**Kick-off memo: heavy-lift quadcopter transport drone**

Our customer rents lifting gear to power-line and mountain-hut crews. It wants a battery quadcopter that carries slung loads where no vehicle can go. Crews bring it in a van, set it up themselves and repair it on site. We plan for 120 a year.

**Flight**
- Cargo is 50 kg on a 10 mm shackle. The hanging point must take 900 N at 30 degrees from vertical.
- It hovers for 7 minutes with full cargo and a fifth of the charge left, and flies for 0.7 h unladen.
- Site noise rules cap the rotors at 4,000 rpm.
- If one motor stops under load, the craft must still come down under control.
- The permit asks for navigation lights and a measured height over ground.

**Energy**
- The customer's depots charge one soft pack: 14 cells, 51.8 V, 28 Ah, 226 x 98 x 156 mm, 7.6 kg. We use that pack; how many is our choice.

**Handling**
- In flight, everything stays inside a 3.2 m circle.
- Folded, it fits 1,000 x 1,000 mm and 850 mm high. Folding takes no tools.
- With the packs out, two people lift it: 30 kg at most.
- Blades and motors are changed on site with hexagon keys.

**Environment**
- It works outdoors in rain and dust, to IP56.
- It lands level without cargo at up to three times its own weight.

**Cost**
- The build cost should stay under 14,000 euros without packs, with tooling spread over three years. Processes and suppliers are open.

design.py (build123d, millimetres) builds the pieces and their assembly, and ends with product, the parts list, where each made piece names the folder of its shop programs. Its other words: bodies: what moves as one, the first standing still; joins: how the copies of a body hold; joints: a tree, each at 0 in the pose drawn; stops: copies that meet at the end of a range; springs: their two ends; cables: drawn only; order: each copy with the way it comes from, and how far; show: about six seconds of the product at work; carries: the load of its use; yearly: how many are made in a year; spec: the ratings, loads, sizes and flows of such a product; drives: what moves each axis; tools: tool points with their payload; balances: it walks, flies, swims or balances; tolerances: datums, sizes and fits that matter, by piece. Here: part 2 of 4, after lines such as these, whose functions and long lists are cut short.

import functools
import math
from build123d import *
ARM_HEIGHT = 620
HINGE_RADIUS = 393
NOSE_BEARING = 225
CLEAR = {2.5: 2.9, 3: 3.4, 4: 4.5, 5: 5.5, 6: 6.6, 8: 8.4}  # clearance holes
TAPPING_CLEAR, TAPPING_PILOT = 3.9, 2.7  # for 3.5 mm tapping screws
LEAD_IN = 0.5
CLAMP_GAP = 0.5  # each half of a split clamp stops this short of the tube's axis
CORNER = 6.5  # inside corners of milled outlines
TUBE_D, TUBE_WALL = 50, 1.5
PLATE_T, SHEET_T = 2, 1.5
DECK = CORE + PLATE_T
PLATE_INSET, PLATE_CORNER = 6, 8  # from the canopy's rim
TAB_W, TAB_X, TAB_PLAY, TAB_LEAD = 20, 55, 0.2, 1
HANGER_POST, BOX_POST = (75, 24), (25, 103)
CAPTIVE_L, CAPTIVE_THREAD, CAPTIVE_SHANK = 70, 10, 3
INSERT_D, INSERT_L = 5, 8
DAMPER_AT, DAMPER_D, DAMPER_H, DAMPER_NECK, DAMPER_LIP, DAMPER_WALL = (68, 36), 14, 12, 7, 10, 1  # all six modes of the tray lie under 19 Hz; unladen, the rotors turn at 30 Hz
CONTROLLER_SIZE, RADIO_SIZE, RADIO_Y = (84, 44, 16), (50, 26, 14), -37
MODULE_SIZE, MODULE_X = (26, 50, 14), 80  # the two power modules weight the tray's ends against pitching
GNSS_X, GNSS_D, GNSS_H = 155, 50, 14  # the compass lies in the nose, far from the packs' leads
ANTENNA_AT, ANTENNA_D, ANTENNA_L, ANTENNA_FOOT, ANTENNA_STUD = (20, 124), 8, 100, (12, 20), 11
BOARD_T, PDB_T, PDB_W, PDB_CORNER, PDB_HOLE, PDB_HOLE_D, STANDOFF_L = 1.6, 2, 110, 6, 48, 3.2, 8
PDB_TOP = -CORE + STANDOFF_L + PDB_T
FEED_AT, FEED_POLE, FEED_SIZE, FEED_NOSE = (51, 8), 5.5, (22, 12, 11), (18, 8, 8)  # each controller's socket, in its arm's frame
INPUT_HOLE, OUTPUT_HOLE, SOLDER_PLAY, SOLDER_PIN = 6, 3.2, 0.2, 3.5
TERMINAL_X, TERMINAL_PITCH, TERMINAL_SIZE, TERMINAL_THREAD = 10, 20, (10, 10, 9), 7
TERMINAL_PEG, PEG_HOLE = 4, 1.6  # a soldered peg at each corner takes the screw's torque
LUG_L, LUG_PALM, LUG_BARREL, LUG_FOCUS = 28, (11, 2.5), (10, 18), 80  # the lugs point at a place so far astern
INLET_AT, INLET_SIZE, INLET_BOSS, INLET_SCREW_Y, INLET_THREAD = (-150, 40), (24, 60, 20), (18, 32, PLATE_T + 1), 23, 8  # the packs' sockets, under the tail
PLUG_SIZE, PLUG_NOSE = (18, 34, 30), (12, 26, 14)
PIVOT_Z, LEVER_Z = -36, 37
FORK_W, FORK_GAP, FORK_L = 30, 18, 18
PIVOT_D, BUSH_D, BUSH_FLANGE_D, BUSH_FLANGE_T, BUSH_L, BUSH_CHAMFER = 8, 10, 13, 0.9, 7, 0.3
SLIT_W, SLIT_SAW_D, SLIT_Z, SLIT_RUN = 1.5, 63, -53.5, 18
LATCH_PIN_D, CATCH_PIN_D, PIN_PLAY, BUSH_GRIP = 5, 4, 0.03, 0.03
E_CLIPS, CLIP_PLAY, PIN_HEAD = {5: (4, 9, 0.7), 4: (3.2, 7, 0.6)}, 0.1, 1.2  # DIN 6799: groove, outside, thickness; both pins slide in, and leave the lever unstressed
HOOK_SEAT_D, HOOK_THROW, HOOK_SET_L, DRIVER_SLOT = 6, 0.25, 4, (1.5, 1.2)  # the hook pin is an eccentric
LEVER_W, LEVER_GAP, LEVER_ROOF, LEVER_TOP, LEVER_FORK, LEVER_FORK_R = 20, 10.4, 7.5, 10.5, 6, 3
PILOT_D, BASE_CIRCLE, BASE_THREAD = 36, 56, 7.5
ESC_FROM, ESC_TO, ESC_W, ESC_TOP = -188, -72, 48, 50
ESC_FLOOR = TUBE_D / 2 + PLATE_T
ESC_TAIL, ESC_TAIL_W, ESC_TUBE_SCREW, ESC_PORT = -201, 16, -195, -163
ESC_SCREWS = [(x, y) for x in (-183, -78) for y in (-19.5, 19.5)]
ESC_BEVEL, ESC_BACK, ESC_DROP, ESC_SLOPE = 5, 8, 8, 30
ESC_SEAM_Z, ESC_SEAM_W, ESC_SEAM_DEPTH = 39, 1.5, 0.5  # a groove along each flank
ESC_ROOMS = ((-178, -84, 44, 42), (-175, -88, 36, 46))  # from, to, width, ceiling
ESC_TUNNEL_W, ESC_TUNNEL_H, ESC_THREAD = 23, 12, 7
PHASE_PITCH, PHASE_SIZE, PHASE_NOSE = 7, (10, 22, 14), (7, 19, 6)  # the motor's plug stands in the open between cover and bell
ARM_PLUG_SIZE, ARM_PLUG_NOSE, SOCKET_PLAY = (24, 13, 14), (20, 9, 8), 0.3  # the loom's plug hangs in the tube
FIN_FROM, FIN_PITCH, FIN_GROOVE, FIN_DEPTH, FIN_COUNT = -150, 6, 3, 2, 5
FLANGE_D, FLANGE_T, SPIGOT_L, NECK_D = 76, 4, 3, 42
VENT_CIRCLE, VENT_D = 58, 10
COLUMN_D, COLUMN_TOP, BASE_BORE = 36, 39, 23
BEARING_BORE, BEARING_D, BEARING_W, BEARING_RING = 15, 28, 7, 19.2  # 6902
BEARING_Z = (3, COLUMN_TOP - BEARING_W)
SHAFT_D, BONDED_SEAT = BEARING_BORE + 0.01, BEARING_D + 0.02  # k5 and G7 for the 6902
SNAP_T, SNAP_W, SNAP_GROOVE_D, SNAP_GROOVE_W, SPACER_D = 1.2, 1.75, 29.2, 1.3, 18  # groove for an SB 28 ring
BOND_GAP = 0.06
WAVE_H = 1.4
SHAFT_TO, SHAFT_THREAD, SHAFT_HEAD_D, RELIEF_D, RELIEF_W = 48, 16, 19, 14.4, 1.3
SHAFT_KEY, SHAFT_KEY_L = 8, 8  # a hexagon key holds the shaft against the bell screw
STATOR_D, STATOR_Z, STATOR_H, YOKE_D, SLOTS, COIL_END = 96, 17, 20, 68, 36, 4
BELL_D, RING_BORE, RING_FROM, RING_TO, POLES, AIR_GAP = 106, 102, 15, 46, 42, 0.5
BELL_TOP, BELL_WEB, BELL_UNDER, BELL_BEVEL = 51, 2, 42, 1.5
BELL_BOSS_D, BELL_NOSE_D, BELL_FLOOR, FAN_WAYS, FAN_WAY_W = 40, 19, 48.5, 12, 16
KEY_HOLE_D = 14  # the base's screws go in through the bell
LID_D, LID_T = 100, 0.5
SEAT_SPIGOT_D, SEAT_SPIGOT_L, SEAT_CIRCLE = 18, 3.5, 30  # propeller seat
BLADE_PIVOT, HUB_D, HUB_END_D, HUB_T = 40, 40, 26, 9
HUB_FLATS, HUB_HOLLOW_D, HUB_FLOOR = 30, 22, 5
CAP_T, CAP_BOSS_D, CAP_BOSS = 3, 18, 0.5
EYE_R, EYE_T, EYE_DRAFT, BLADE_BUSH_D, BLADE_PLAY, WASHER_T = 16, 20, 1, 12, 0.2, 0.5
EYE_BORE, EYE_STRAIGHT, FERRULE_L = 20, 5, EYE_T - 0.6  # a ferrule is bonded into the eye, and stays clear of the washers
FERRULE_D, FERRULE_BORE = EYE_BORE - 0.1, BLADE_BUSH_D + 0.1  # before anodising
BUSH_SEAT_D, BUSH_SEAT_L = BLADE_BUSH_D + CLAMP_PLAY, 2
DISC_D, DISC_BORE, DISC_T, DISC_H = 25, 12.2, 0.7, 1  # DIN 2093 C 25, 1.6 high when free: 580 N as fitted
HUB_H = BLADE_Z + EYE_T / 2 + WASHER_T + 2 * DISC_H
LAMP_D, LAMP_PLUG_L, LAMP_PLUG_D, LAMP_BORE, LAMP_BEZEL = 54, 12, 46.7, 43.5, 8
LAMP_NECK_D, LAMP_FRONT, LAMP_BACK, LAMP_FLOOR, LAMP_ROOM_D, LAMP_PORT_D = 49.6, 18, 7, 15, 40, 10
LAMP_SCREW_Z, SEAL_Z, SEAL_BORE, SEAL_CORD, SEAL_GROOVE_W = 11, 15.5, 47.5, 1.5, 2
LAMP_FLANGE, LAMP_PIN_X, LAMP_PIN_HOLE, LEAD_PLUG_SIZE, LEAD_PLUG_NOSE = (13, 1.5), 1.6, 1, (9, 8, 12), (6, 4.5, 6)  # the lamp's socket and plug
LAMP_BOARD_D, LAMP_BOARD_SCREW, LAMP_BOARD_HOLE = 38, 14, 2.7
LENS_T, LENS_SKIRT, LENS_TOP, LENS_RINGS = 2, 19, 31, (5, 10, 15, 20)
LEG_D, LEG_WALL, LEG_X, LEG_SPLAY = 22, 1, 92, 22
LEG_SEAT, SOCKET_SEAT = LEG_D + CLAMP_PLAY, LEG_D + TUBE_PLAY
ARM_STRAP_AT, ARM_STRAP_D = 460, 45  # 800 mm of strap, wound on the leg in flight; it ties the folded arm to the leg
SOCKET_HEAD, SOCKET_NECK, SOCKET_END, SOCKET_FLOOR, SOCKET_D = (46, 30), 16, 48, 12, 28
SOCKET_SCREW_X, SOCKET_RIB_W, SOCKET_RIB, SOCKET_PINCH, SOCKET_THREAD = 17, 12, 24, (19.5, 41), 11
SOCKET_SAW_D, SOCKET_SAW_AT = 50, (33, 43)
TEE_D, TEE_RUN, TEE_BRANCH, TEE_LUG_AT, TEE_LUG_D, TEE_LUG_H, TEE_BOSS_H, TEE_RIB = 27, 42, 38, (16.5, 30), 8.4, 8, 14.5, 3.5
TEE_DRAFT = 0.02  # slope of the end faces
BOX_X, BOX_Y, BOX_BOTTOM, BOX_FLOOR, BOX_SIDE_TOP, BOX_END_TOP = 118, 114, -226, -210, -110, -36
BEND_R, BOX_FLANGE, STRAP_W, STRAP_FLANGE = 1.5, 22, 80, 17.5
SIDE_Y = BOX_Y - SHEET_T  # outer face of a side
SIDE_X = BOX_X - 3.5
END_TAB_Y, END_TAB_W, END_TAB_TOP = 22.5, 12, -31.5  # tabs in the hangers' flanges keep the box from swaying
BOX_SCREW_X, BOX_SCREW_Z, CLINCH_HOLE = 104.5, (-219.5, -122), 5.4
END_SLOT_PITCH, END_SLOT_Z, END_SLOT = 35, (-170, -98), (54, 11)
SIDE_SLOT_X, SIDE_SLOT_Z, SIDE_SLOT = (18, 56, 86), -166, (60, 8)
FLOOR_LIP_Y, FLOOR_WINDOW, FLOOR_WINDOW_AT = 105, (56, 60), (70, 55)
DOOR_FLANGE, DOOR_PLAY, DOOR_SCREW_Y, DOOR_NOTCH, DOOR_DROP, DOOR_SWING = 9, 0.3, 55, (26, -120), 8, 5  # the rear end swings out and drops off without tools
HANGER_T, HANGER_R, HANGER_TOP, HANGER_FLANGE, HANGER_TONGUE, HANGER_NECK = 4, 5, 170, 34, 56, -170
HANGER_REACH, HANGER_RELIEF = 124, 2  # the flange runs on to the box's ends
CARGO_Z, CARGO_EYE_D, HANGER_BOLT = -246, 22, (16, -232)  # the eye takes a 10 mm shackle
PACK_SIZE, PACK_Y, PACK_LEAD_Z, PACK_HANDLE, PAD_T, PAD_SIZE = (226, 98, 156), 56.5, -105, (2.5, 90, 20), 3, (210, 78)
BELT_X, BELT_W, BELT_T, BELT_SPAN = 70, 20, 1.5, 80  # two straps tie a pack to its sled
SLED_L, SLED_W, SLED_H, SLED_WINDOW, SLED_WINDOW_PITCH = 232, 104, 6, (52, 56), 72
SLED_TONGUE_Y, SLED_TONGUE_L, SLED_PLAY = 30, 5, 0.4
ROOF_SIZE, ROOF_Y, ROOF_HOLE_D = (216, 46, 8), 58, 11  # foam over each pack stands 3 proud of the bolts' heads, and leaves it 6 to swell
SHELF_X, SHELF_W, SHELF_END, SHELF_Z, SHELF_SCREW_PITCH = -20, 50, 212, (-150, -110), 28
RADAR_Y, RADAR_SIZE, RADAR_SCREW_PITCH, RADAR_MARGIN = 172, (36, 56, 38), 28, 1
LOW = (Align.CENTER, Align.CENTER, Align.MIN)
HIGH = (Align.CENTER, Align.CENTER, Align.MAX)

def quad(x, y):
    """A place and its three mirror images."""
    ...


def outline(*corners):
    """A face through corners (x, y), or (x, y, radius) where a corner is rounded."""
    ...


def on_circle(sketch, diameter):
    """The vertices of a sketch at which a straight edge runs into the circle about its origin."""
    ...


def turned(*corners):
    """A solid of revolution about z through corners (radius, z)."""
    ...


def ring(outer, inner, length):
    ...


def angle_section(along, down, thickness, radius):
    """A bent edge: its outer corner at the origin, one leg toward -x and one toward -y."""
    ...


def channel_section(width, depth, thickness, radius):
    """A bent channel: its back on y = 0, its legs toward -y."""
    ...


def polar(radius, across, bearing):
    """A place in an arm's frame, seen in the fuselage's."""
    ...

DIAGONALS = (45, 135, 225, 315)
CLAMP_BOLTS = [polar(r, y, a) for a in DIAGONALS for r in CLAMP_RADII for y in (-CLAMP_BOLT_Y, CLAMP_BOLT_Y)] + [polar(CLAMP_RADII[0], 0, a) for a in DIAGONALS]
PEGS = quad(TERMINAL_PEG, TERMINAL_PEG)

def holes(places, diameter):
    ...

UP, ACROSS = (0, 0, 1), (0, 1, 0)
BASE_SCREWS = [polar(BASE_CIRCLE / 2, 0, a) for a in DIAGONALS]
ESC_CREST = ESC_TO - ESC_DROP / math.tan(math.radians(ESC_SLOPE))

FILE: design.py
def make_controller_cover():
    """The controller's heat sink; its rim and both sockets are sealed with silicone."""
    side = ESC_W / 2
    with BuildPart() as cover:
        with BuildSketch(Plane.YZ.offset(ESC_FROM)):
            Polygon((-side, ESC_FLOOR), (side, ESC_FLOOR), (side, ESC_TOP - ESC_BEVEL), (side - ESC_BEVEL, ESC_TOP), (ESC_BEVEL - side, ESC_TOP), (-side, ESC_TOP - ESC_BEVEL), align=None)
        extrude(amount=ESC_TO - ESC_FROM)
        with BuildSketch(Plane.XZ):
            Polygon((ESC_FROM, ESC_FLOOR), (ESC_TO, ESC_FLOOR), (ESC_TO, ESC_TOP - ESC_DROP), (ESC_CREST, ESC_TOP), (ESC_FROM + ESC_BACK, ESC_TOP), (ESC_FROM, ESC_TOP - ESC_BACK), align=None)
        extrude(amount=side, both=True, mode=Mode.INTERSECT)
        with BuildSketch(Plane.XY.offset(ESC_TOP)):
            with Locations((ESC_TO, 0)), GridLocations(0, FIN_PITCH, 1, FIN_COUNT):
                SlotCenterToCenter(2 * (ESC_TO - FIN_FROM), FIN_GROOVE)
        extrude(amount=-FIN_DEPTH, mode=Mode.SUBTRACT)
        with Locations((ESC_FROM, 0, ESC_SEAM_Z)), GridLocations(0, ESC_W, 1, 2):
            Box(ESC_TO - ESC_FROM, 2 * ESC_SEAM_DEPTH, ESC_SEAM_W, align=(Align.MIN, Align.CENTER, Align.CENTER), mode=Mode.SUBTRACT)
        for start, end, width, ceiling in ESC_ROOMS:
            with BuildSketch(Plane.XY.offset(ESC_FLOOR)):
                with Locations(((start + end) / 2, 0)):
                    RectangleRounded(end - start, width, CORNER)
            extrude(amount=ceiling - ESC_FLOOR, mode=Mode.SUBTRACT)
        with Locations((ESC_TO, 0, ESC_FLOOR)):
            Box(ESC_W, ESC_TUNNEL_W, ESC_TUNNEL_H, align=LOW, mode=Mode.SUBTRACT)
        with Locations(*[(x, y, ESC_FLOOR) for x, y in ESC_SCREWS]):
            Cylinder(3 / 2, ESC_THREAD, align=LOW, mode=Mode.SUBTRACT)
    return cover.part


# Motor
SEAT_SCREWS = [polar(SEAT_CIRCLE / 2, 0, a) for a in DIAGONALS]
VENTS = [polar(VENT_CIRCLE / 2, 0, a - 45) for a in DIAGONALS]
STATOR_SEAT, RING_SEAT = COLUMN_D - BOND_GAP, RING_BORE - BOND_GAP
BASE_OUTSIDE = [(PILOT_D / 2 - LEAD_IN, -SPIGOT_L), (PILOT_D / 2, LEAD_IN - SPIGOT_L), (PILOT_D / 2, 0), (FLANGE_D / 2, 0), (FLANGE_D / 2, FLANGE_T), (NECK_D / 2, FLANGE_T), (NECK_D / 2, STATOR_Z), (STATOR_SEAT / 2, STATOR_Z),
                (STATOR_SEAT / 2, COLUMN_TOP - LEAD_IN), (STATOR_SEAT / 2 - LEAD_IN, COLUMN_TOP)]
BASE_INSIDE = [(BONDED_SEAT / 2 + LEAD_IN, COLUMN_TOP), (BONDED_SEAT / 2, COLUMN_TOP - LEAD_IN), (BONDED_SEAT / 2, BEARING_Z[1] - WAVE_H), (BASE_BORE / 2, BEARING_Z[1] - WAVE_H), (BASE_BORE / 2, BEARING_Z[0] + BEARING_W),
               (BONDED_SEAT / 2, BEARING_Z[0] + BEARING_W), (BONDED_SEAT / 2, LEAD_IN - SPIGOT_L), (BONDED_SEAT / 2 + LEAD_IN, -SPIGOT_L)]
SNAP_GROOVE = (BEARING_Z[0] - SNAP_GROOVE_W, BEARING_Z[0])
SPACER_BORE, SPACER_L = BEARING_BORE + 0.1, BEARING_Z[1] - BEARING_Z[0] - BEARING_W


def make_motor_base():
    """Both bearings are bonded. The lower one is held both ways and takes the thrust; a wave washer preloads the upper one."""
    with BuildPart() as base:
        add(turned(*BASE_OUTSIDE, *BASE_INSIDE))
        with Locations((0, 0, SNAP_GROOVE[0])):
            Cylinder(SNAP_GROOVE_D / 2, SNAP_GROOVE_W, align=LOW, mode=Mode.SUBTRACT)
        with BuildSketch():
            add(holes(BASE_SCREWS, CLEAR[4]))
            add(holes(VENTS, VENT_D))
        extrude(amount=FLANGE_T, mode=Mode.SUBTRACT)
    return base.part


SHAFT_KEY_AF = SHAFT_KEY + 0.1


def make_motor_shaft():
    """Hollow: tapped M8 at its tip, with a hexagon socket in its head."""
    with BuildPart() as shaft:
        Cylinder(SHAFT_HEAD_D / 2, BEARING_Z[0], align=LOW)
        Cylinder(SHAFT_D / 2, SHAFT_TO, align=LOW)
        ends = shaft.edges().filter_by(GeomType.CIRCLE).sort_by(Axis.Z)
        chamfer([ends[0], ends[-1]], LEAD_IN)
        with Locations((0, 0, BEARING_Z[0])):
            add(ring(BEARING_D, RELIEF_D, RELIEF_W), mode=Mode.SUBTRACT)
        Cylinder(8 / 2, SHAFT_TO, align=LOW, mode=Mode.SUBTRACT)
        with BuildSketch():
            RegularPolygon(SHAFT_KEY_AF / 2, 6, major_radius=False)
        extrude(amount=SHAFT_KEY_L, mode=Mode.SUBTRACT)
    return shaft.part


def make_bearing_spacer():
    return ring(SPACER_D, SPACER_BORE, SPACER_L)


SPIGOT_TOP = BELL_TOP + SEAT_SPIGOT_L
BELL_ABOVE = [(BELL_D / 2, RING_TO), (BELL_D / 2, BELL_TOP - BELL_BEVEL), (BELL_D / 2 - BELL_BEVEL, BELL_TOP), (SEAT_SPIGOT_D / 2, BELL_TOP), (SEAT_SPIGOT_D / 2, SPIGOT_TOP - LEAD_IN), (SEAT_SPIGOT_D / 2 - LEAD_IN, SPIGOT_TOP)]
BELL_BELOW = [(BELL_NOSE_D / 2, COLUMN_TOP), (BELL_NOSE_D / 2, BELL_UNDER), (RING_SEAT / 2 - LEAD_IN, BELL_UNDER), (RING_SEAT / 2, BELL_UNDER + LEAD_IN), (RING_SEAT / 2, RING_TO)]
BELL_BORE = SHAFT_D + 0.02


def make_bell():
    """It leads the torque from the magnet ring straight to the hub; its screw, at 12 N m, clamps it and the inner rings against the shaft's head.

    The vanes under its web are a fan that draws air through the winding. Their ways open at the rim, level with the web, so an inverted motor drains.
    It is eased over the stator on a mandrel that is screwed into the shaft. A finished motor goes on and off the mount by the four holes in the web.
    """
    with BuildPart() as bell:
        add(turned(*BELL_BELOW, *BELL_ABOVE, (CLEAR[8] / 2, SPIGOT_TOP), (CLEAR[8] / 2, BELL_FLOOR), (BELL_BORE / 2, BELL_FLOOR), (BELL_BORE / 2, COLUMN_TOP + LEAD_IN), (BELL_BORE / 2 + LEAD_IN, COLUMN_TOP)))
        with BuildSketch(Plane.XY.offset(BELL_UNDER)):
            Circle(BELL_BOSS_D / 2 + FAN_WAY_W)
            with PolarLocations((BELL_BOSS_D + FAN_WAY_W) / 2, FAN_WAYS):
                Rectangle(BELL_D / 2, FAN_WAY_W, align=(Align.MIN, Align.CENTER))
            Circle(BELL_BOSS_D / 2, mode=Mode.SUBTRACT)
        extrude(amount=BELL_TOP - BELL_WEB - BELL_UNDER, mode=Mode.SUBTRACT)
        with Locations(*[(x, y, BELL_TOP) for x, y in SEAT_SCREWS]):
            Hole(4 / 2)
        with Locations(*[(x, y, BELL_TOP) for x, y in BASE_SCREWS]):
            Hole(KEY_HOLE_D / 2)
    return bell.part


def make_bell_lid():
    """Clamped under the hub, it shuts the bell's holes."""
    with BuildPart() as lid:
        with BuildSketch():
            Circle(LID_D / 2)
            Circle((SEAT_SPIGOT_D + TAB_PLAY) / 2, mode=Mode.SUBTRACT)
            add(holes(SEAT_SCREWS, CLEAR[4]), mode=Mode.SUBTRACT)
        extrude(amount=LID_T)
    return lid.part


# Propeller hub
PIVOTS = [(-BLADE_PIVOT, 0), (BLADE_PIVOT, 0)]


HUB_BORE = SEAT_SPIGOT_D + PIN_PLAY


def hub_plan():
    with BuildSketch() as plan:
        Circle(HUB_D / 2)
        SlotCenterToCenter(2 * BLADE_PIVOT, HUB_END_D)
        fillet(on_circle(plan, HUB_D), 2 * CORNER)
    return plan.sketch


def make_hub():
    """Its column carries the cap and ends the blades' swing."""
    with BuildPart() as hub:
        extrude(hub_plan(), amount=HUB_T)
        with BuildSketch():
            Circle(HUB_D / 2)
            Rectangle(HUB_D, HUB_FLATS, mode=Mode.INTERSECT)
        extrude(amount=HUB_H)
        with Locations((0, 0, HUB_FLOOR)):
            Cylinder(HUB_HOLLOW_D / 2, HUB_H, align=LOW, mode=Mode.SUBTRACT)
        with BuildSketch():
            Circle(HUB_BORE / 2)
            add(holes(SEAT_SCREWS, CLEAR[4]))
            add(holes(PIVOTS, 8))
        extrude(amount=HUB_H, mode=Mode.SUBTRACT)
        with Locations(*[(x, y, HUB_T) for x, y in PIVOTS]):
            Cylinder(BUSH_SEAT_D / 2, BUSH_SEAT_L, align=HIGH, mode=Mode.SUBTRACT)
    return hub.part


def make_hub_cap():
    with BuildPart() as cap:
        extrude(hub_plan(), amount=CAP_T)
        with Locations(*PIVOTS):
            Cylinder(CAP_BOSS_D / 2, CAP_T + CAP_BOSS, align=LOW)
        with BuildSketch():
            add(holes(SEAT_SCREWS, CLEAR[4]))
            add(holes(PIVOTS, CLEAR[8]))
        extrude(amount=CAP_T + CAP_BOSS, mode=Mode.SUBTRACT)
        with Locations(*PIVOTS):
            Cylinder(BUSH_SEAT_D / 2, BUSH_SEAT_L, align=LOW, mode=Mode.SUBTRACT)
    return cap.part


BLADE_BUSH_L = HUB_H - HUB_T + 2 * BUSH_SEAT_L
BLADE_BUSH_BORE, BLADE_BUSH_EDGE = 8.3, 0.3


def sleeve(outer, bore, length):
    with BuildPart() as bush:
        Cylinder(outer / 2, length, align=LOW)
        chamfer(bush.edges().filter_by(GeomType.CIRCLE), BLADE_BUSH_EDGE)
        Cylinder(bore / 2, length, align=LOW, mode=Mode.SUBTRACT)
    return bush.part


def make_blade_bush():
    """Seated in hub and cap, it carries the blade's pull with 320 MPa at most. The screw clamps it solid at 14 N m; two disc springs set the blade's friction, 1 N m."""
    return sleeve(BLADE_BUSH_D, BLADE_BUSH_BORE, BLADE_BUSH_L)


def make_blade_ferrule():
    """Bonded with epoxy, it fills the eye without play and turns, greased, on the bush."""
    return sleeve(FERRULE_D, FERRULE_BORE, FERRULE_L)


# Navigation lamp
LAMP_SCREWS = [(-LAMP_BOARD_SCREW, 0), (LAMP_BOARD_SCREW, 0)]
LAMP_PINS = [(LAMP_PIN_X, 0), (-LAMP_PIN_X, 0)]
LAMP_THREAD = 5.2
LAMP_OUTSIDE = [(LAMP_PLUG_D / 2 - LEAD_IN, -LAMP_PLUG_L), (LAMP_PLUG_D / 2, LEAD_IN - LAMP_PLUG_L), (LAMP_PLUG_D / 2, 0), (LAMP_D / 2, 0), (LAMP_D / 2, LAMP_BEZEL), (LAMP_NECK_D / 2, LAMP_BEZEL),
                (LAMP_NECK_D / 2, LAMP_FRONT - LEAD_IN), (LAMP_NECK_D / 2 - LEAD_IN, LAMP_FRONT)]
LAMP_INSIDE = [(LAMP_ROOM_D / 2, LAMP_FRONT), (LAMP_ROOM_D / 2, LAMP_FLOOR), (LAMP_PORT_D / 2, LAMP_FLOOR), (LAMP_PORT_D / 2, LAMP_BACK), (LAMP_BORE / 2, LAMP_BACK), (LAMP_BORE / 2, -LAMP_PLUG_L)]


def make_lamp_housing():
    with BuildPart() as housing:
        add(turned(*LAMP_OUTSIDE, *LAMP_INSIDE))
        with Locations((0, 0, SEAL_Z - SEAL_GROOVE_W / 2)):
            add(ring(LAMP_D, SEAL_BORE, SEAL_GROOVE_W), mode=Mode.SUBTRACT)
        with Locations(*[(x, y, LAMP_FLOOR) for x, y in LAMP_SCREWS]):
            Cylinder(2.5 / 2, LAMP_THREAD, align=HIGH, mode=Mode.SUBTRACT)
        for way in (1, -1):
            with Locations(Plane((0, way * LAMP_NECK_D / 2, LAMP_SCREW_Z), z_dir=(0, way, 0))):
                Cylinder(2.5 / 2, LAMP_THREAD, align=HIGH, mode=Mode.SUBTRACT)
    return housing.part


def make_lamp_board():
    with BuildPart() as board:
        with BuildSketch():
            Circle(LAMP_BOARD_D / 2)
            add(holes(LAMP_SCREWS, LAMP_BOARD_HOLE), mode=Mode.SUBTRACT)
            add(holes(LAMP_PINS, LAMP_PIN_HOLE), mode=Mode.SUBTRACT)
        extrude(amount=BOARD_T)
    return board.part


def lens_blank():
    """The lens as moulded: a dome on a skirt, with prism rings inside."""
    outer, inner, draft, rise = LAMP_D / 2, LAMP_D / 2 - LENS_T, 0.15, LENS_TOP - LENS_SKIRT
    sphere = ((outer - draft) ** 2 + rise**2) / (2 * rise)

    def ceiling(radius):
        return LENS_TOP - sphere + math.sqrt((sphere - LENS_T) ** 2 - radius**2)

    prisms = [p for r in LENS_RINGS for p in ((r - 1, ceiling(r) - 0.4), (r, ceiling(r)))]
    with BuildPart() as lens:
        with BuildSketch(Plane.XZ):
            with BuildLine():
                Polyline((0, LENS_TOP), (0, ceiling(0)), *prisms, (inner - draft, ceiling(inner - draft)), (inner, LAMP_BEZEL), (outer, LAMP_BEZEL), (outer - draft, LENS_SKIRT))
                RadiusArc((outer - draft, LENS_SKIRT), (0, LENS_TOP), -sphere)
            make_face()
        revolve(axis=Axis.Z)
    return lens.part


def make_lens():
    with BuildPart() as lens:
        add(lens_blank())
        with Locations(Plane((0, 0, LAMP_SCREW_Z), z_dir=ACROSS)):
            Cylinder(CLEAR[2.5] / 2, 2 * LAMP_D, mode=Mode.SUBTRACT)
    return lens.part


# Landing gear
SOCKET_TOP = Plane.XY.rotated((-LEG_SPLAY, 0, 0))  # the plate's underside, seen from the leg


def make_leg_socket():
    """z runs up the leg, from where its axis meets the plate; the pinch rib faces outward."""
    with BuildPart() as socket:
        with BuildSketch(Plane.XY.offset(-SOCKET_NECK)) as head:
            RectangleRounded(*SOCKET_HEAD, 4)
            Rectangle(SOCKET_RIB_W, SOCKET_RIB, align=(Align.CENTER, Align.MIN))
            fillet([v for v in head.vertices() if math.isclose(abs(v.X), SOCKET_RIB_W / 2) and v.Y < SOCKET_RIB - 1], 8.5)
        extrude(amount=2 * SOCKET_NECK)
        split(bisect_by=SOCKET_TOP, keep=Keep.BOTTOM)
        with BuildSketch(Plane.XY.offset(-SOCKET_END)) as body:
            Circle(SOCKET_D / 2)
            Rectangle(SOCKET_RIB_W, SOCKET_RIB, align=(Align.CENTER, Align.MIN))
            fillet(on_circle(body, SOCKET_D), 4.5)
        extrude(amount=SOCKET_END - SOCKET_NECK)
        add(turned((0, -SOCKET_END), (SOCKET_SEAT / 2 + LEAD_IN, -SOCKET_END), (SOCKET_SEAT / 2, LEAD_IN - SOCKET_END), (SOCKET_SEAT / 2, -SOCKET_FLOOR), (0, -SOCKET_FLOOR)), mode=Mode.SUBTRACT)
        with BuildSketch(Plane.YZ):
            add(holes([(SOCKET_SAW_AT[0], -SOCKET_SAW_AT[1])], SOCKET_SAW_D))
        extrude(amount=SLIT_W / 2, both=True, mode=Mode.SUBTRACT)
        for way, diameter in ((1, CLEAR[4]), (-1, 4)):
            with BuildSketch(Plane.YZ):
                add(holes([(SOCKET_PINCH[0], -SOCKET_PINCH[1])], diameter))
            extrude(amount=way * SOCKET_D / 2, mode=Mode.SUBTRACT)
        with Locations(SOCKET_TOP), GridLocations(2 * SOCKET_SCREW_X, 0, 2, 1):
            Cylinder(5 / 2, SOCKET_THREAD, align=HIGH, mode=Mode.SUBTRACT)
    return socket.part


def tee_lugs(skew):
    return [polar(x, TEE_LUG_AT[1], -skew) for x in (-TEE_LUG_AT[0], TEE_LUG_AT[0])]


def tee_bolts(skew):
    """A bolt pins the run; a second pins a brace, which pulls as the legs spread."""
    return [(0, 0), polar(0, TEE_LUG_AT[1], -skew)] if skew else [(0, 0)]


def tee_branch(skew):
    return Plane.XZ.rotated((0, 0, 180 - skew))


def tee_seats(skew):
    with BuildPart() as seats:
        with BuildSketch(Plane.YZ):
            Circle(LEG_SEAT / 2)
        extrude(amount=4 * TEE_RUN, both=True)
        with BuildSketch(tee_branch(skew)):
            Circle(LEG_SEAT / 2 - 0.01)
        extrude(amount=4 * TEE_BRANCH)
    return seats.part


def tee_half(skew):
    """Half of a tee clamp: its run along x, its branch skew degrees from y toward x. One lug passes a screw and the other takes its thread."""
    ends = [Plane((way * TEE_RUN / 2, 0, 0), z_dir=(way, 0, TEE_DRAFT)) for way in (1, -1)] + [Plane(tee_branch(skew).z_dir * TEE_BRANCH, z_dir=tee_branch(skew).z_dir + Vector(0, 0, TEE_DRAFT))]
    with BuildPart() as run:
        Cylinder(TEE_D / 2, 2 * TEE_RUN, rotation=(0, 90, 0))
        for end in ends[:2]:
            split(bisect_by=end, keep=Keep.BOTTOM)
    with BuildPart() as tee:
        with BuildSketch(tee_branch(skew)):
            Circle(TEE_D / 2 - 0.1)
        extrude(amount=2 * TEE_BRANCH)
        split(bisect_by=ends[2], keep=Keep.BOTTOM)
        add(run)
        with BuildSketch():
            with Locations(polar(0, TEE_LUG_AT[1], -skew)):
                Rectangle(2 * TEE_LUG_AT[0], TEE_RIB, rotation=-skew)
            add(holes(tee_lugs(skew), TEE_LUG_D))
        extrude(amount=TEE_LUG_H, taper=1)
        with Locations(*tee_bolts(skew)):
            Cone(TEE_LUG_D / 2 + 0.3, TEE_LUG_D / 2, TEE_BOSS_H, align=LOW)
        add(tee_seats(skew), mode=Mode.SUBTRACT)
        split(bisect_by=Plane.XY.offset(CLAMP_GAP), keep=Keep.TOP)
        with BuildSketch():
            add(holes(tee_bolts(skew), CLEAR[3]))
            for place, diameter in zip(tee_lugs(skew), (TAPPING_CLEAR, TAPPING_PILOT)):
                add(holes([place], diameter))
        extrude(amount=TEE_BOSS_H, mode=Mode.SUBTRACT)
    return tee.part


def make_skid_tee():
    return tee_half(0)


def make_right_brace_tee():
    return tee_half(LEG_SPLAY)


def make_left_brace_tee():
    return tee_half(-LEG_SPLAY)


BOX_SCREWS = [(x, z) for x in (-BOX_SCREW_X, BOX_SCREW_X) for z in BOX_SCREW_Z] + [(0, BOX_SCREW_Z[0])]
SHELF_SCREWS = [(SHELF_X + x, sum(SHELF_Z) / 2) for x in (-SHELF_SCREW_PITCH / 2, SHELF_SCREW_PITCH / 2)]
RADAR_SCREWS = [(SHELF_X, RADAR_Y + y) for y in (-RADAR_SCREW_PITCH / 2, RADAR_SCREW_PITCH / 2)]
HANGER_BOLTS = [(x, HANGER_BOLT[1]) for x in (-HANGER_BOLT[0], HANGER_BOLT[0])]
BEND = BEND_R + SHEET_T  # outer radius of a bend
FLOOR_Y = SIDE_Y - SHEET_T
FLOOR_X = BOX_X - SHEET_T
HANGER_BEND = HANGER_R + HANGER_T
DOOR_Y = BOX_Y + DOOR_PLAY
DOOR_SCREWS = [(y, BOX_SCREW_Z[0]) for y in (-DOOR_SCREW_Y, DOOR_SCREW_Y)]
CARGO_SCREWS = quad(*HANGER_POST)[:2]
SLED_TOP = BOX_FLOOR + SLED_H


def end_face(half, slot_rows):
    """The flat of a box end between its bends, in y and z."""
    edge = half - BEND
    with BuildSketch() as face:
        add(outline((-edge, BOX_BOTTOM), (edge, BOX_BOTTOM), (edge, BOX_END_TOP, 4), (-edge, BOX_END_TOP, 4)))
        with Locations((-END_TAB_Y, END_TAB_TOP), (END_TAB_Y, END_TAB_TOP)):
            RectangleRounded(END_TAB_W, END_TAB_W, 1.5, align=(Align.CENTER, Align.MAX))
        with Locations(*[(y, SLED_TOP - SHEET_T / 2) for y in (-PACK_Y, PACK_Y)]), GridLocations(2 * SLED_TONGUE_Y, 0, 2, 1):
            Rectangle(TAB_W + 2 * SLED_PLAY, SHEET_T + 2 * SLED_PLAY, mode=Mode.SUBTRACT)
        with Locations(*[(0, z) for z in slot_rows]), GridLocations(END_SLOT_PITCH, 0, 5, 1):
            SlotOverall(*END_SLOT, rotation=90, mode=Mode.SUBTRACT)
    return face.sketch


def flanged_end(face, half, flange):
    with BuildPart() as end:
        extrude(Plane.YZ.offset(BOX_X) * face, amount=SHEET_T, dir=(-1, 0, 0))
        for way in (1, -1):
            corner = Plane((BOX_X, way * half, BOX_BOTTOM), x_dir=(0, way, 0), z_dir=(0, 0, -way))
            extrude(corner * angle_section(BEND, flange, SHEET_T, BEND_R), amount=BOX_SIDE_TOP - BOX_BOTTOM, dir=UP)
    return end.part


def make_box_end():
    with BuildPart() as end:
        add(flanged_end(end_face(BOX_Y, END_SLOT_Z), BOX_Y, BOX_FLANGE))
        with BuildSketch(Plane.XZ):
            add(holes([(BOX_SCREW_X, z) for z in BOX_SCREW_Z], CLEAR[4]))
        extrude(amount=BOX_Y, both=True, mode=Mode.SUBTRACT)
    return end.part


def door_face():
    width, bottom = DOOR_NOTCH
    with BuildSketch() as face:
        add(end_face(DOOR_Y, END_SLOT_Z[:1]))
        with Locations((-PACK_Y, bottom), (PACK_Y, bottom)):
            RectangleRounded(width, -bottom, PLATE_CORNER, align=(Align.CENTER, Align.MIN), mode=Mode.SUBTRACT)
        add(holes(DOOR_SCREWS, CLEAR[4]), mode=Mode.SUBTRACT)
    return face.sketch


def make_box_door():
    """Its tabs stand in the hangers' flanges. It swings in over the sleds' tongues, and two captive thumb screws hold it to the floor; the packs' leads pass through its notches."""
    return flanged_end(door_face(), DOOR_Y, DOOR_FLANGE)

def side_face():
    """The flat of a box side below its bend, in x and z: a low wall with a strap that reaches up to the frame."""
    half = [(SIDE_X, BOX_BOTTOM, 2), (SIDE_X, BOX_SIDE_TOP, 2), (STRAP_W / 2, BOX_SIDE_TOP, 10), (STRAP_W / 2, -DECK - BEND, 0)]
    with BuildSketch() as face:
        add(outline(*half, *[(-x, z, r) for x, z, r in half[::-1]]))
        with Locations(*[(way * x, SIDE_SLOT_Z) for x in SIDE_SLOT_X for way in (-1, 1)]):
            SlotOverall(*SIDE_SLOT, rotation=90, mode=Mode.SUBTRACT)
        add(holes([p for p in BOX_SCREWS if p[1] == BOX_SCREW_Z[0]], CLEAR[4]), mode=Mode.SUBTRACT)
        add(holes([p for p in BOX_SCREWS if p[1] == BOX_SCREW_Z[1]] + SHELF_SCREWS, CLINCH_HOLE), mode=Mode.SUBTRACT)
    return face.sketch


def make_box_side():
    with BuildPart() as side:
        extrude(Plane.XZ.offset(-SIDE_Y) * side_face(), amount=SHEET_T, dir=(0, -1, 0))
        extrude(Plane.YZ * Pos(SIDE_Y, -DECK) * angle_section(STRAP_FLANGE, BEND, SHEET_T, BEND_R), amount=STRAP_W / 2, both=True)
        with Locations(*[(x, BOX_POST[1], -DECK) for x in (-BOX_POST[0], BOX_POST[0])]):
            Cylinder(CLEAR[4] / 2, SHEET_T, align=HIGH, mode=Mode.SUBTRACT)
    return side.part


def floor_face():
    """The flat of the floor between its four bends."""
    with BuildSketch() as face:
        Rectangle(2 * (FLOOR_X - BEND), 2 * (FLOOR_Y - BEND))
        RectangleRounded(HANGER_TONGUE + 2, 2 * HANGER_T + 0.8, 0.5, mode=Mode.SUBTRACT)
        with Locations(*quad(*FLOOR_WINDOW_AT)):
            RectangleRounded(*FLOOR_WINDOW, PLATE_CORNER, mode=Mode.SUBTRACT)
    return face.sketch


def make_box_floor():
    depth = BOX_FLOOR - BOX_BOTTOM
    with BuildPart() as floor:
        extrude(Plane.XY.offset(BOX_FLOOR) * floor_face(), amount=SHEET_T, dir=(0, 0, -1))
        for turn, edge, half in ((0, FLOOR_X, FLOOR_LIP_Y), (90, FLOOR_Y, FLOOR_X - BEND), (180, FLOOR_X, FLOOR_LIP_Y), (270, FLOOR_Y, FLOOR_X - BEND)):
            extrude(Plane.XZ.rotated((0, 0, turn)) * Pos(edge, BOX_FLOOR) * angle_section(BEND, depth, SHEET_T, BEND_R), amount=half, both=True)
        with BuildSketch(Plane.XZ):
            add(holes([p for p in BOX_SCREWS if p[1] == BOX_SCREW_Z[0]], CLINCH_HOLE))
        extrude(amount=BOX_Y, both=True, mode=Mode.SUBTRACT)
        with BuildSketch(Plane.YZ):
            add(holes(DOOR_SCREWS, CLINCH_HOLE))
        extrude(amount=-BOX_X, mode=Mode.SUBTRACT)
    return floor.part


def hanger_face():
    """The flat of a cargo hanger below its bend, in x and z."""
    top, tongue = HANGER_TOP / 2, HANGER_TONGUE / 2
    half = [(tongue, CARGO_Z - tongue, tongue), (tongue, HANGER_NECK, 30), (top, -DECK - 28, 10), (top, -DECK - HANGER_BEND, 0)]
    with BuildSketch() as face:
        add(outline(*half, *[(-x, z, r) for x, z, r in half[::-1]]))
        add(outline((0, HANGER_NECK + 10, 8), (top - 22, -DECK - 28, 8), (22 - top, -DECK - 28, 8)), mode=Mode.SUBTRACT)
        add(holes([(0, CARGO_Z)], CARGO_EYE_D), mode=Mode.SUBTRACT)
        add(holes(HANGER_BOLTS, CLEAR[4]), mode=Mode.SUBTRACT)
    return face.sketch


def hanger_flange():
    """The flat of a hanger's flange beyond its bend, in x and y."""
    start = HANGER_BEND + HANGER_RELIEF
    half = [(HANGER_TOP / 2, HANGER_BEND, 0), (HANGER_TOP / 2, start, 0), (HANGER_REACH, start, 3), (HANGER_REACH, HANGER_FLANGE, 3)]
    with BuildSketch() as face:
        add(outline(*half, *[(-x, y, r) for x, y, r in half[::-1]]))
        with Locations(*quad(BOX_X - SHEET_T / 2, END_TAB_Y)[:2]):
            Rectangle(2 * SHEET_T, END_TAB_W + 4 * TAB_PLAY, mode=Mode.SUBTRACT)
    return face.sketch


def make_hanger():
    """One of two, back to back between the packs; they carry the cargo straight to the frame's posts. 50 kg swung 30 degrees at 1.85 g bend the tongues with 70 MPa."""
    with BuildPart() as hanger:
        extrude(Plane.XZ * hanger_face(), amount=HANGER_T, dir=ACROSS)
        extrude(Plane((0, 0, -DECK), x_dir=(0, -1, 0), z_dir=(-1, 0, 0)) * angle_section(HANGER_BEND + HANGER_RELIEF, HANGER_BEND, HANGER_T, HANGER_R), amount=HANGER_TOP / 2, both=True)
        extrude(Plane.XY.offset(-DECK) * hanger_flange(), amount=HANGER_T, dir=(0, 0, -1))
        with Locations(*[Plane((x, y, -DECK - HANGER_T), z_dir=(0, 0, -1)) for x, y in CARGO_SCREWS]):
            CounterSinkHole(CLEAR[4] / 2, SUNK_HEAD[0] / 2, HANGER_T, 90)
    return hanger.part


def sled_face():
    """The flat of a sled between its bends."""
    end, tip, edge = SLED_L / 2, SLED_L / 2 + SLED_TONGUE_L, TAB_W / 2
    with BuildSketch() as face:
        Rectangle(SLED_L, SLED_W - 2 * BEND)
        half = [(end, edge), (tip - 2, edge), (tip, edge - 4), (tip, 4 - edge), (tip - 2, -edge), (end, -edge)]
        with Locations(Rot(0, 0, 0), Rot(0, 0, 180)), GridLocations(0, 2 * SLED_TONGUE_Y, 1, 2):
            add(outline(*half))
        with GridLocations(SLED_WINDOW_PITCH, 0, 3, 1):
            RectangleRounded(*SLED_WINDOW, PLATE_CORNER, mode=Mode.SUBTRACT)
        with GridLocations(2 * BELT_X, BELT_SPAN + BELT_T, 2, 2):
            RectangleRounded(BELT_W + 1, 2 * BELT_T, 0.5, mode=Mode.SUBTRACT)
    return face.sketch


def make_battery_sled():
    """A pack is strapped to it on the bench. It is wider than the straps, slides in on its two lips, and is held down by its tongues in the box's end and door."""
    with BuildPart() as sled:
        extrude(sled_face(), amount=SHEET_T, dir=(0, 0, -1))
        for turn in (90, 270):
            extrude(Plane.XZ.rotated((0, 0, turn)) * Pos(SLED_W / 2, 0) * angle_section(BEND, SLED_H, SHEET_T, BEND_R), amount=SLED_L / 2, both=True)
    return sled.part


def make_roof_pad():
    length, width, thick = ROOF_SIZE
    with BuildPart() as pad:
        with BuildSketch():
            with Locations((0, ROOF_Y)):
                RectangleRounded(length, width, PLATE_CORNER)
            add(holes([(x, y) for x, y in CLAMP_BOLTS + quad(PDB_HOLE, PDB_HOLE) if abs(y - ROOF_Y) < width / 2], ROOF_HOLE_D), mode=Mode.SUBTRACT)
        extrude(amount=thick)
    return pad.part


def make_battery_pad():
    with BuildPart() as pad:
        with BuildSketch():
            RectangleRounded(*PAD_SIZE, PLATE_CORNER)
        extrude(amount=PAD_T)
    return pad.part


RADAR_WINDOW = (RADAR_SIZE[0] + 2 * RADAR_MARGIN, RADAR_SIZE[1] + 2 * RADAR_MARGIN, 4)


def make_radar_shelf():
    """The radar hangs from the upper leaf. The lower one guards it, and leaves its whole radome free."""
    back = Plane((SHELF_X, SIDE_Y, sum(SHELF_Z) / 2), x_dir=UP, z_dir=(1, 0, 0))
    with BuildPart() as shelf:
        extrude(back * channel_section(SHELF_Z[1] - SHELF_Z[0], SHELF_END - SIDE_Y, SHEET_T, BEND_R), amount=SHELF_W / 2, both=True)
        with BuildSketch(Plane.XY.offset(SHELF_Z[1])):
            add(holes(RADAR_SCREWS, CLEAR[3]))
        extrude(amount=-SHEET_T, mode=Mode.SUBTRACT)
        with BuildSketch(Plane.XY.offset(SHELF_Z[0])):
            with Locations((SHELF_X, RADAR_Y)):
                RectangleRounded(*RADAR_WINDOW)
        extrude(amount=SHEET_T, mode=Mode.SUBTRACT)
        with BuildSketch(Plane.XZ.offset(-SIDE_Y)):
            add(holes(SHELF_SCREWS, CLEAR[4]))
        extrude(amount=-SHEET_T, mode=Mode.SUBTRACT)
    return shelf.part


# Standard parts
CAP_HEADS = {2.5: (4.5, 2), 3: (5.5, 2.5), 4: (7, 3), 5: (8.5, 4)}  # ISO 4762: head, key
BUTTON_HEADS = {2.5: (4.7, 1.4, 1.5), 3: (5.7, 1.65, 2), 4: (7.6, 2.2, 2.5), 5: (9.5, 2.75, 3), 6: (10.5, 3.3, 4), 8: (14, 4.4, 5)}  # ISO 7380: head, height, key
SUNK_HEAD = (8.96, 2.48, 2.5)  # ISO 10642 M4: head, height, key
LOCK_NUTS = {3: (5.5, 2.4, 4), 4: (7, 3.2, 5), 5: (8, 4.7, 6.2), 6: (10, 5.2, 7)}  # ISO 10511: flats, hexagon's height, height

HINGE_WASHER = (12, 6.4, 1.6)  # ISO 7089 M6: it keeps the nut off the shoulder screw's neck


def keyed(corners, top, key, depth):
    """A turned screw with a hexagon socket in its head."""
    with BuildPart() as screw:
        add(turned(*corners))
        with BuildSketch(Plane.XY.offset(top)):
            RegularPolygon(key / 2, 6, major_radius=False)
        extrude(amount=-depth, mode=Mode.SUBTRACT)
    return screw.part


def shank(d, length):
    return [(0, -length), (0.38 * d, -length), (d / 2, 0.12 * d - length), (d / 2, 0)]


@functools.cache
def cap_screw(d, length):
    head, key = CAP_HEADS[d]
    return keyed([*shank(d, length), (head / 2, 0), (head / 2, 0.9 * d), (0.45 * head, d), (0, d)], d, key, 0.55 * d)


@functools.cache
def button_screw(d, length):
    head, high, key = BUTTON_HEADS[d]
    return keyed([*shank(d, length), (head / 2, 0), (head / 2, 0.15 * high), (0.44 * head, 0.45 * high), (0.62 * key, high), (0, high)], high, key, 0.6 * high)


def sunk_screw(length):
    head, high, key = SUNK_HEAD
    return keyed([*shank(4, length)[:-1], (2, -high), (head / 2, 0), (0, 0)], 0, key, 0.6 * high)


def make_canopy_screw():
    """Captive: only its tip is threaded."""
    (head, key), neck, thread = CAP_HEADS[4], CAPTIVE_SHANK / 2, CAPTIVE_THREAD - CAPTIVE_L
    return keyed([*shank(4, CAPTIVE_L)[:-1], (2, thread), (neck, thread + 0.5), (neck, 0), (head / 2, 0), (head / 2, 3.6), (0.45 * head, 4), (0, 4)], 4, key, 2.2)


def clevis_pin(d):
    """From under its head: the shank passes the lever, and has a groove for an E-clip behind it."""
    groove, outside, thick = E_CLIPS[d]
    start, stop = -LEVER_W - CLIP_PLAY, -LEVER_W - 1.5 * CLIP_PLAY - thick
    tip = [(0, stop - 1.5), (d / 2 - 0.4, stop - 1.5), (d / 2, stop - 1.1), (d / 2, stop), (groove / 2, stop), (groove / 2, start), (d / 2, start)]
    return turned(*tip, (d / 2, 0), (outside / 2 - 0.5, 0), (outside / 2 - 0.5, PIN_HEAD), (0, PIN_HEAD))


def e_clip(d):
    """For a pin of that diameter; it is open toward +x."""
    groove, outside, thick = E_CLIPS[d]
    with BuildPart() as clip:
        add(ring(outside, groove, thick))
        Box(outside, 0.83 * groove, thick, align=(Align.MIN, Align.CENTER, Align.MIN), mode=Mode.SUBTRACT)
    return clip.part


@functools.cache
def lock_nut(d):
    flats, hexagon, high = LOCK_NUTS[d]
    with BuildPart() as nut:
        with BuildSketch():
            RegularPolygon(flats / 2, 6, major_radius=False)
        extrude(amount=hexagon)
        Cylinder(0.46 * flats, high, align=LOW)
        Cylinder(d / 2, high, align=LOW, mode=Mode.SUBTRACT)
    return nut.part


def dowel(d, length):
    with BuildPart() as pin:
        Cylinder(d / 2, length, align=LOW)
        chamfer(pin.edges().filter_by(GeomType.CIRCLE), 0.1 * d)
    return pin.part


def make_insert():
    return turned((2, 0), (INSERT_D / 2, 0), (INSERT_D / 2, -INSERT_L), (2, -INSERT_L))


def make_clinch_nut():
    return turned((2, -0.9), (CLINCH_HOLE / 2, -0.9), (CLINCH_HOLE / 2, 0), (3.95, 0), (3.95, 2), (2, 2))


def tapping_screw(length):
    return turned((0, -length), (0.35, -length), (1.75, 2.8 - length), (1.75, 0), (3.3, 0), (3.3, 1.7), (2.25, 2.9), (0, 2.9))


def make_set_screw():
    return keyed([*shank(3, HOOK_SET_L), (0, 0)], 0, 1.5, 1.5)


def make_thumb_screw():
    """Its retainer in the door isn't drawn"""
    return turned(*shank(4, 8), (4.5, 0), (4.5, 6), (8.5, 6), (9, 6.5), (9, 11.5), (8.5, 12), (0, 12))


def make_hinge_pin():
    """ISO 7379 shoulder screw, from the shoulder's end."""
    head, shoulder = FORK_W + 5.5, PIVOT_D / 2
    thread = [(0, -11), (2.4, -11), (3, -10.4), (3, -2.6), (2.3, -1.9), (2.3, 0)]
    return keyed([*thread, (shoulder - 0.2, 0), (shoulder, 0.2), (shoulder, FORK_W), (6.5, FORK_W), (6.5, head - 0.5), (6, head), (0, head)], head, 4, 3.3)


def make_standoff():
    flats = 5.5
    with BuildPart() as standoff:
        Cylinder(0.59 * flats, STANDOFF_L, align=LOW)
        chamfer(standoff.edges().filter_by(GeomType.CIRCLE), 0.08 * flats)
        with BuildSketch():
            RegularPolygon(flats / 2, 6, major_radius=False, rotation=30)
        extrude(amount=STANDOFF_L, mode=Mode.INTERSECT)
        Cylinder(3 / 2, STANDOFF_L, align=LOW, mode=Mode.SUBTRACT)
    return standoff.part


def grommet(hole, bore, flange):
    """For a 2 mm plate that lies on z = 0."""
    lip = 2
    return turned((bore / 2, -lip), (flange / 2 - 0.8, -lip), (flange / 2, 0), (hole / 2, 0), (hole / 2, PLATE_T), (flange / 2, PLATE_T), (flange / 2 - 0.8, PLATE_T + lip), (bore / 2, PLATE_T + lip))


def make_damper_rubber():
    """A hollow ball between two necks, which snap into deck and tray."""
    neck, lip, bore, seat, top = DAMPER_NECK / 2, DAMPER_LIP / 2, DAMPER_NECK / 2 - DAMPER_WALL, 1.5, DAMPER_H
    with BuildPart() as rubber:
        with BuildSketch(Plane.XZ):
            with BuildLine():
                Polyline((bore, seat), (bore, -2 * PLATE_T), (neck, -2 * PLATE_T), (lip, -PLATE_T), (neck, -PLATE_T), (neck, 0), (lip, 0), (lip, seat))
                ThreePointArc((lip, seat), (DAMPER_D / 2, top / 2), (lip, top - seat))
                Polyline((lip, top - seat), (lip, top), (neck, top), (neck, top + PLATE_T), (lip, top + PLATE_T), (neck, top + 2 * PLATE_T), (bore, top + 2 * PLATE_T), (bore, top - seat))
                ThreePointArc((bore, top - seat), (DAMPER_D / 2 - DAMPER_WALL, top / 2), (bore, seat))
            make_face()
        revolve(axis=Axis.Z)
    return rubber.part


def make_disc_spring():
    """As fitted; its outer edge stands on z = 0."""
    return turned((DISC_D / 2, 0), (DISC_D / 2, DISC_T), (DISC_BORE / 2, DISC_H), (DISC_BORE / 2, DISC_H - DISC_T))


def make_seal():
    with BuildPart() as seal:
        Torus((SEAL_BORE + SEAL_CORD) / 2, SEAL_CORD / 2)
    return seal.part


def make_bearing_inner():
    return ring(BEARING_RING, BEARING_BORE, BEARING_W)


def make_bearing_outer():
    seal, land, outer = BEARING_RING / 2 + 0.05, BEARING_D / 2 - 2.1, BEARING_D / 2
    return turned((seal, 0.3), (land, 0.3), (land, 0), (outer, 0), (outer, BEARING_W), (land, BEARING_W), (land, BEARING_W - 0.3), (seal, BEARING_W - 0.3))


def make_wave_washer():
    sheet = 0.3
    wave, turns = (WAVE_H - sheet) / 2, [math.radians(10 * k) for k in range(36)]
    rims = [Edge.make_spline([(r * math.cos(a), r * math.sin(a), wave + wave * math.cos(3 * a)) for a in turns], periodic=True) for r in (BASE_BORE / 2, BEARING_D / 2 - 0.2)]
    with BuildPart() as washer:
        extrude(Face.make_surface_from_curves(*rims), amount=sheet, dir=UP)
    return washer.part


def make_snap_ring():
    with BuildPart() as clip:
        add(ring(SNAP_GROOVE_D, SNAP_GROOVE_D - 2 * SNAP_W, SNAP_T))
        Box(SNAP_GROOVE_D, 3 * SNAP_W, SNAP_T, align=(Align.MIN, Align.CENTER, Align.MIN), mode=Mode.SUBTRACT)
    return clip.part


# Bought units
COIL_R = 41


def make_stator():
    """Teeth with their coils on a yoke, and a spider whose windows let the key reach the base's screws."""
    tooth = STATOR_D / 2 - COIL_R
    with BuildPart() as stator:
        with Locations((0, 0, STATOR_Z)):
            add(ring(2 * COIL_R - 9, YOKE_D, STATOR_H))
            add(ring(STATOR_D, STATOR_D - 4, STATOR_H))
            add(ring(NECK_D, COLUMN_D, STATOR_H))
            add(ring(YOKE_D, NECK_D, FLANGE_T))
            with PolarLocations(BASE_CIRCLE / 2 - 0.5, 8):
                Cylinder(5.5, FLANGE_T, align=LOW, mode=Mode.SUBTRACT)
        with BuildSketch(Plane.YZ.offset(COIL_R - 5)) as coil:
            with Locations((0, STATOR_Z + STATOR_H / 2)):
                SlotOverall(STATOR_H + 2 * COIL_END, 5.6, rotation=90)
        coils = extrude(coil.sketch, amount=tooth + 3.5, mode=Mode.PRIVATE)
        with PolarLocations(0, SLOTS):
            add(coils)
    return stator.part


def make_magnet_ring():
    face = STATOR_D / 2 + AIR_GAP
    with BuildPart() as rotor:
        with Locations((0, 0, RING_FROM)):
            add(ring(BELL_D, RING_BORE, RING_TO - RING_FROM))
        with BuildSketch(Plane.XY.offset(STATOR_Z)):
            with PolarLocations(face, POLES):
                Rectangle(RING_BORE / 2 - face + 0.5, 6, align=(Align.MIN, Align.CENTER))
        extrude(amount=STATOR_H)
    return rotor.part


ESC_BOARD_Z, ESC_TERMINAL_X, PHASE_Z = 39, -88, ESC_FLOOR + ESC_TUNNEL_H / 2
PHASE_PLACE, ARM_PLUG_PLACE = Pos(ESC_TO, 0, PHASE_Z) * Rot(0, 90, 0), Pos(ESC_PORT, 0, TUBE_D / 2) * Rot(180, 0, 0)


def plug_nose(size):
    """It points down from z = 0; one cut corner is its key."""
    with BuildPart() as nose:
        Box(*size, align=HIGH)
        chamfer(nose.edges().filter_by(Axis.Z).sort_by(Axis((0, 0, 0), (1, 1, 0)))[-1], min(size) / 3)
    return nose.part


def plug(size, nose):
    with BuildPart() as unit:
        Box(*size, align=LOW)
        fillet(unit.edges().filter_by(Axis.Z), min(size) / 6)
        add(plug_nose(nose))
        chamfer(unit.edges().group_by(Axis.Z)[0], LEAD_IN)
    return unit.part


def make_controller():
    """Heat spreader, two rows of transistors, board, capacitors, and the sockets of motor and loom."""
    start, end, width, ceiling = ESC_ROOMS[1]
    middle, spreader = (start + end) / 2, 3
    with BuildPart() as unit:
        with BuildSketch(Plane.XY.offset(ceiling)):
            with Locations((middle, 0)):
                RectangleRounded(end - start - 4, width - 4, CORNER)
        extrude(amount=-spreader)
        with Locations((middle, 0, ESC_BOARD_Z + BOARD_T)), GridLocations(13, 16, 6, 2):
            Box(10, 11, ceiling - spreader - ESC_BOARD_Z - BOARD_T, align=LOW)
        with BuildSketch(Plane.XY.offset(ESC_BOARD_Z)):
            with Locations((middle, 0)):
                RectangleRounded(end - start, width + 2, CORNER)
        extrude(amount=BOARD_T)
        with Locations((middle, 0, ESC_BOARD_Z - 4.8)), GridLocations(0, 11, 1, 3):
            Cylinder(5, 25, rotation=(0, 90, 0))
        with Locations((middle + 22, 0, ESC_BOARD_Z)):
            Box(12, 12, 1.5, align=HIGH)
        with Locations((ESC_TERMINAL_X, 0, ESC_BOARD_Z)):
            Box(6, 18, ESC_BOARD_Z - PHASE_Z, align=(Align.MAX, Align.CENTER, Align.MAX))
        with Locations(PHASE_PLACE):
            Box(ESC_TUNNEL_H - 2 * SOCKET_PLAY, ESC_TUNNEL_W - 2 * SOCKET_PLAY, ESC_TO - ESC_TERMINAL_X + 6, align=HIGH)
            add(plug_nose(PHASE_NOSE), mode=Mode.SUBTRACT)
        with BuildSketch(Plane.XY.offset(ESC_BOARD_Z)):
            with Locations((ESC_PORT, 0)):
                RectangleRounded(*ARM_PLUG_SIZE[:2], 2)
        extrude(amount=TUBE_D / 2 - ESC_BOARD_Z)
        with Locations(ARM_PLUG_PLACE):
            add(plug_nose(ARM_PLUG_NOSE), mode=Mode.SUBTRACT)
    return unit.part


def housing(size, sockets=()):
    """A unit in a box that stands on z = 0; sockets: (x, y, width) of the keyed sockets in its ends."""
    with BuildPart() as unit:
        Box(*size, align=LOW)
        fillet(unit.edges().filter_by(Axis.Z), 3)
        chamfer(unit.edges().group_by(Axis.Z)[-1], 1)
        for x, y, width in sockets:
            with Locations((x, y, size[2] / 2)):
                Box(4, width, 5, mode=Mode.SUBTRACT)
    return unit.part


def make_flight_controller():
    return housing(CONTROLLER_SIZE, [(way * CONTROLLER_SIZE[0] / 2, 0, 36) for way in (-1, 1)])


def make_power_module():
    return housing(MODULE_SIZE, [(-MODULE_SIZE[0] / 2, 0, 36)])


def make_radio():
    return housing(RADIO_SIZE, [(way * RADIO_SIZE[0] / 2, 0, 10) for way in (-1, 1)])


LAMP_MOUTH = Pos(0, 0, LAMP_BACK - LAMP_FLANGE[1]) * Rot(180, 0, 0)


def make_lamp_socket():
    """It is bonded into the housing's floor from behind; its two pins stand in the lamp's board."""
    with BuildPart() as socket:
        with Locations((0, 0, LAMP_BACK)):
            Cylinder(LAMP_FLANGE[0] / 2, LAMP_FLANGE[1], align=HIGH)
            Cylinder((LAMP_PORT_D - TAB_PLAY) / 2, LAMP_FLOOR - LAMP_BACK, align=LOW)
        with Locations(*[(x, y, LAMP_FLOOR) for x, y in LAMP_PINS]):
            Cylinder((LAMP_PIN_HOLE - SOLDER_PLAY) / 2, SOLDER_PIN, align=LOW)
        with Locations(LAMP_MOUTH):
            add(plug_nose(LEAD_PLUG_NOSE), mode=Mode.SUBTRACT)
    return socket.part


def make_gnss():
    return turned((0, 0), (GNSS_D / 2, 0), (GNSS_D / 2, GNSS_H - 5), (GNSS_D / 2 - 6, GNSS_H), (0, GNSS_H))


def make_radar():
    """Its back, with the threads, lies on z = 0; the far face is its radome.

    Brace and tees lie 30 degrees off its axis, and the skid within its blind range of 0.5 m. The echo of a slung load is gated out by the sling's length.
    """
    with BuildPart() as radar:
        add(housing(RADAR_SIZE))
        with GridLocations(0, RADAR_SCREW_PITCH, 1, 2):
            Cylinder(3 / 2, 8, align=LOW, mode=Mode.SUBTRACT)
    return radar.part


def make_antenna():
    """It hangs from its stud, and leans outward like the legs."""
    foot_d, foot_l = ANTENNA_FOOT
    with BuildPart() as antenna:
        Cylinder(6 / 2, ANTENNA_STUD, align=LOW)
        Cylinder(foot_d / 2, foot_l, align=HIGH)
        with Locations(Pos(0, 0, ANTENNA_D / 2 - foot_l) * Rot(LEG_SPLAY, 0, 0)):
            Cylinder(ANTENNA_D / 2, ANTENNA_L, align=HIGH)
        fillet(antenna.edges().sort_by(Axis.Z)[0], ANTENNA_D / 3)
    return antenna.part


def make_battery():
    """A webbing handle lies flat on its rear face, under the leads."""
    deep, wide, high = PACK_HANDLE
    with BuildPart() as pack:
        add(housing(PACK_SIZE))
        with Locations((-PACK_SIZE[0] / 2, 0, 2 * high)):
            Box(deep, wide, high, align=(Align.MAX, Align.CENTER, Align.CENTER))
            Box(deep / 2, wide - high, high, align=(Align.MAX, Align.CENTER, Align.CENTER), mode=Mode.SUBTRACT)
    return pack.part


def make_battery_plug():
    return plug(PLUG_SIZE, PLUG_NOSE)


def make_battery_socket():
    """It stands on the lower plate; its boss reaches down through it."""
    with BuildPart() as socket:
        add(housing(INLET_SIZE))
        with BuildSketch():
            RectangleRounded(*INLET_BOSS[:2], 3)
        extrude(amount=-INLET_BOSS[2])
        with Locations(Pos(0, 0, -INLET_BOSS[2]) * Rot(180, 0, 0)):
            add(plug_nose(PLUG_NOSE), mode=Mode.SUBTRACT)
        with GridLocations(0, 2 * INLET_SCREW_Y, 1, 2):
            Cylinder(4 / 2, INLET_THREAD, align=LOW, mode=Mode.SUBTRACT)
    return socket.part


def make_feed_socket():
    with BuildPart() as socket:
        Box(*FEED_SIZE, align=LOW)
        with Locations((0, 0, FEED_SIZE[2])):
            add(plug_nose(FEED_NOSE), mode=Mode.SUBTRACT)
        with GridLocations(2 * FEED_POLE, 0, 2, 1):
            Cylinder((OUTPUT_HOLE - SOLDER_PLAY) / 2, SOLDER_PIN, align=HIGH)
    return socket.part


def make_feed_plug():
    """Its wires leave level with the arm's axis."""
    return plug((*FEED_SIZE[:2], -2 * (PDB_TOP + FEED_SIZE[2])), FEED_NOSE)


def make_terminal():
    with BuildPart() as terminal:
        Box(*TERMINAL_SIZE, align=LOW)
        Cylinder((INPUT_HOLE - SOLDER_PLAY) / 2, SOLDER_PIN, align=HIGH)
        with Locations(*PEGS):
            Cylinder((PEG_HOLE - SOLDER_PLAY) / 2, SOLDER_PIN, align=HIGH)
        with Locations((0, 0, TERMINAL_SIZE[2])):
            Cylinder(5 / 2, TERMINAL_THREAD, align=HIGH, mode=Mode.SUBTRACT)
    return terminal.part


def make_lug():
    (width, thick), (barrel, length) = LUG_PALM, LUG_BARREL
    with BuildPart() as lug:
        with BuildSketch():
            Circle(width / 2)
            Rectangle(LUG_L - length, width, align=(Align.MAX, Align.CENTER))
            Circle(CLEAR[5] / 2, mode=Mode.SUBTRACT)
        extrude(amount=thick)
        with Locations((length / 2 - LUG_L, 0, thick)):
            Cylinder(barrel / 2, length, rotation=(0, 90, 0))
    return lug.part


def make_battery_strap():
    half = [(BELT_SPAN / 2, -PAD_T - SHEET_T), (BELT_SPAN / 2, 0), (PACK_SIZE[1] / 2, 0), (PACK_SIZE[1] / 2, PACK_SIZE[2])]
    inside = outline(*half, *[(-y, z) for y, z in half[::-1]])
    with BuildPart() as strap:
        with BuildSketch(Plane.YZ):
            add(inside)
            offset(amount=BELT_T)
            add(inside, mode=Mode.SUBTRACT)
        extrude(amount=BELT_W / 2, both=True)
    return strap.part


def make_arm_strap():
    """As wound up for flight."""
    return ring(ARM_STRAP_D, LEG_D, BELT_W)


def make_skid_plug():
    bore, outer = LEG_D / 2 - LEG_WALL, LEG_D / 2
    ribs = [p for z in (-11, -7.5, -4) for p in ((bore - 0.5, z - 1), (bore + 0.4, z), (bore + 0.4, z + 0.8), (bore - 0.5, z + 0.8))]
    return turned((bore - 3, 0), (bore - 3, -12), *ribs, (bore - 0.5, 0), (outer, 0), (outer - 0.5, 2), (outer - 4, 5), (0, 5), (0, 0))


# Frames
FLIP, ONTO_X, ONTO_Y = Rot(180, 0, 0), Rot(0, 90, 0), Rot(-90, 0, 0)  # turn a part's z down, along x, along y
FUSELAGE = Pos(0, 0, ARM_HEIGHT) * Rot(0, 0, NOSE_BEARING)
SIDES = [FUSELAGE, FUSELAGE * Rot(0, 0, 180)]
ARMS = [Pos(0, 0, ARM_HEIGHT) * Rot(0, 0, 90 * i) for i in range(4)]
HINGES = [arm * Pos(HINGE_RADIUS, 0, 0) for arm in ARMS]
LEVERS = [hinge * Pos(0, 0, LEVER_Z) for hinge in HINGES]
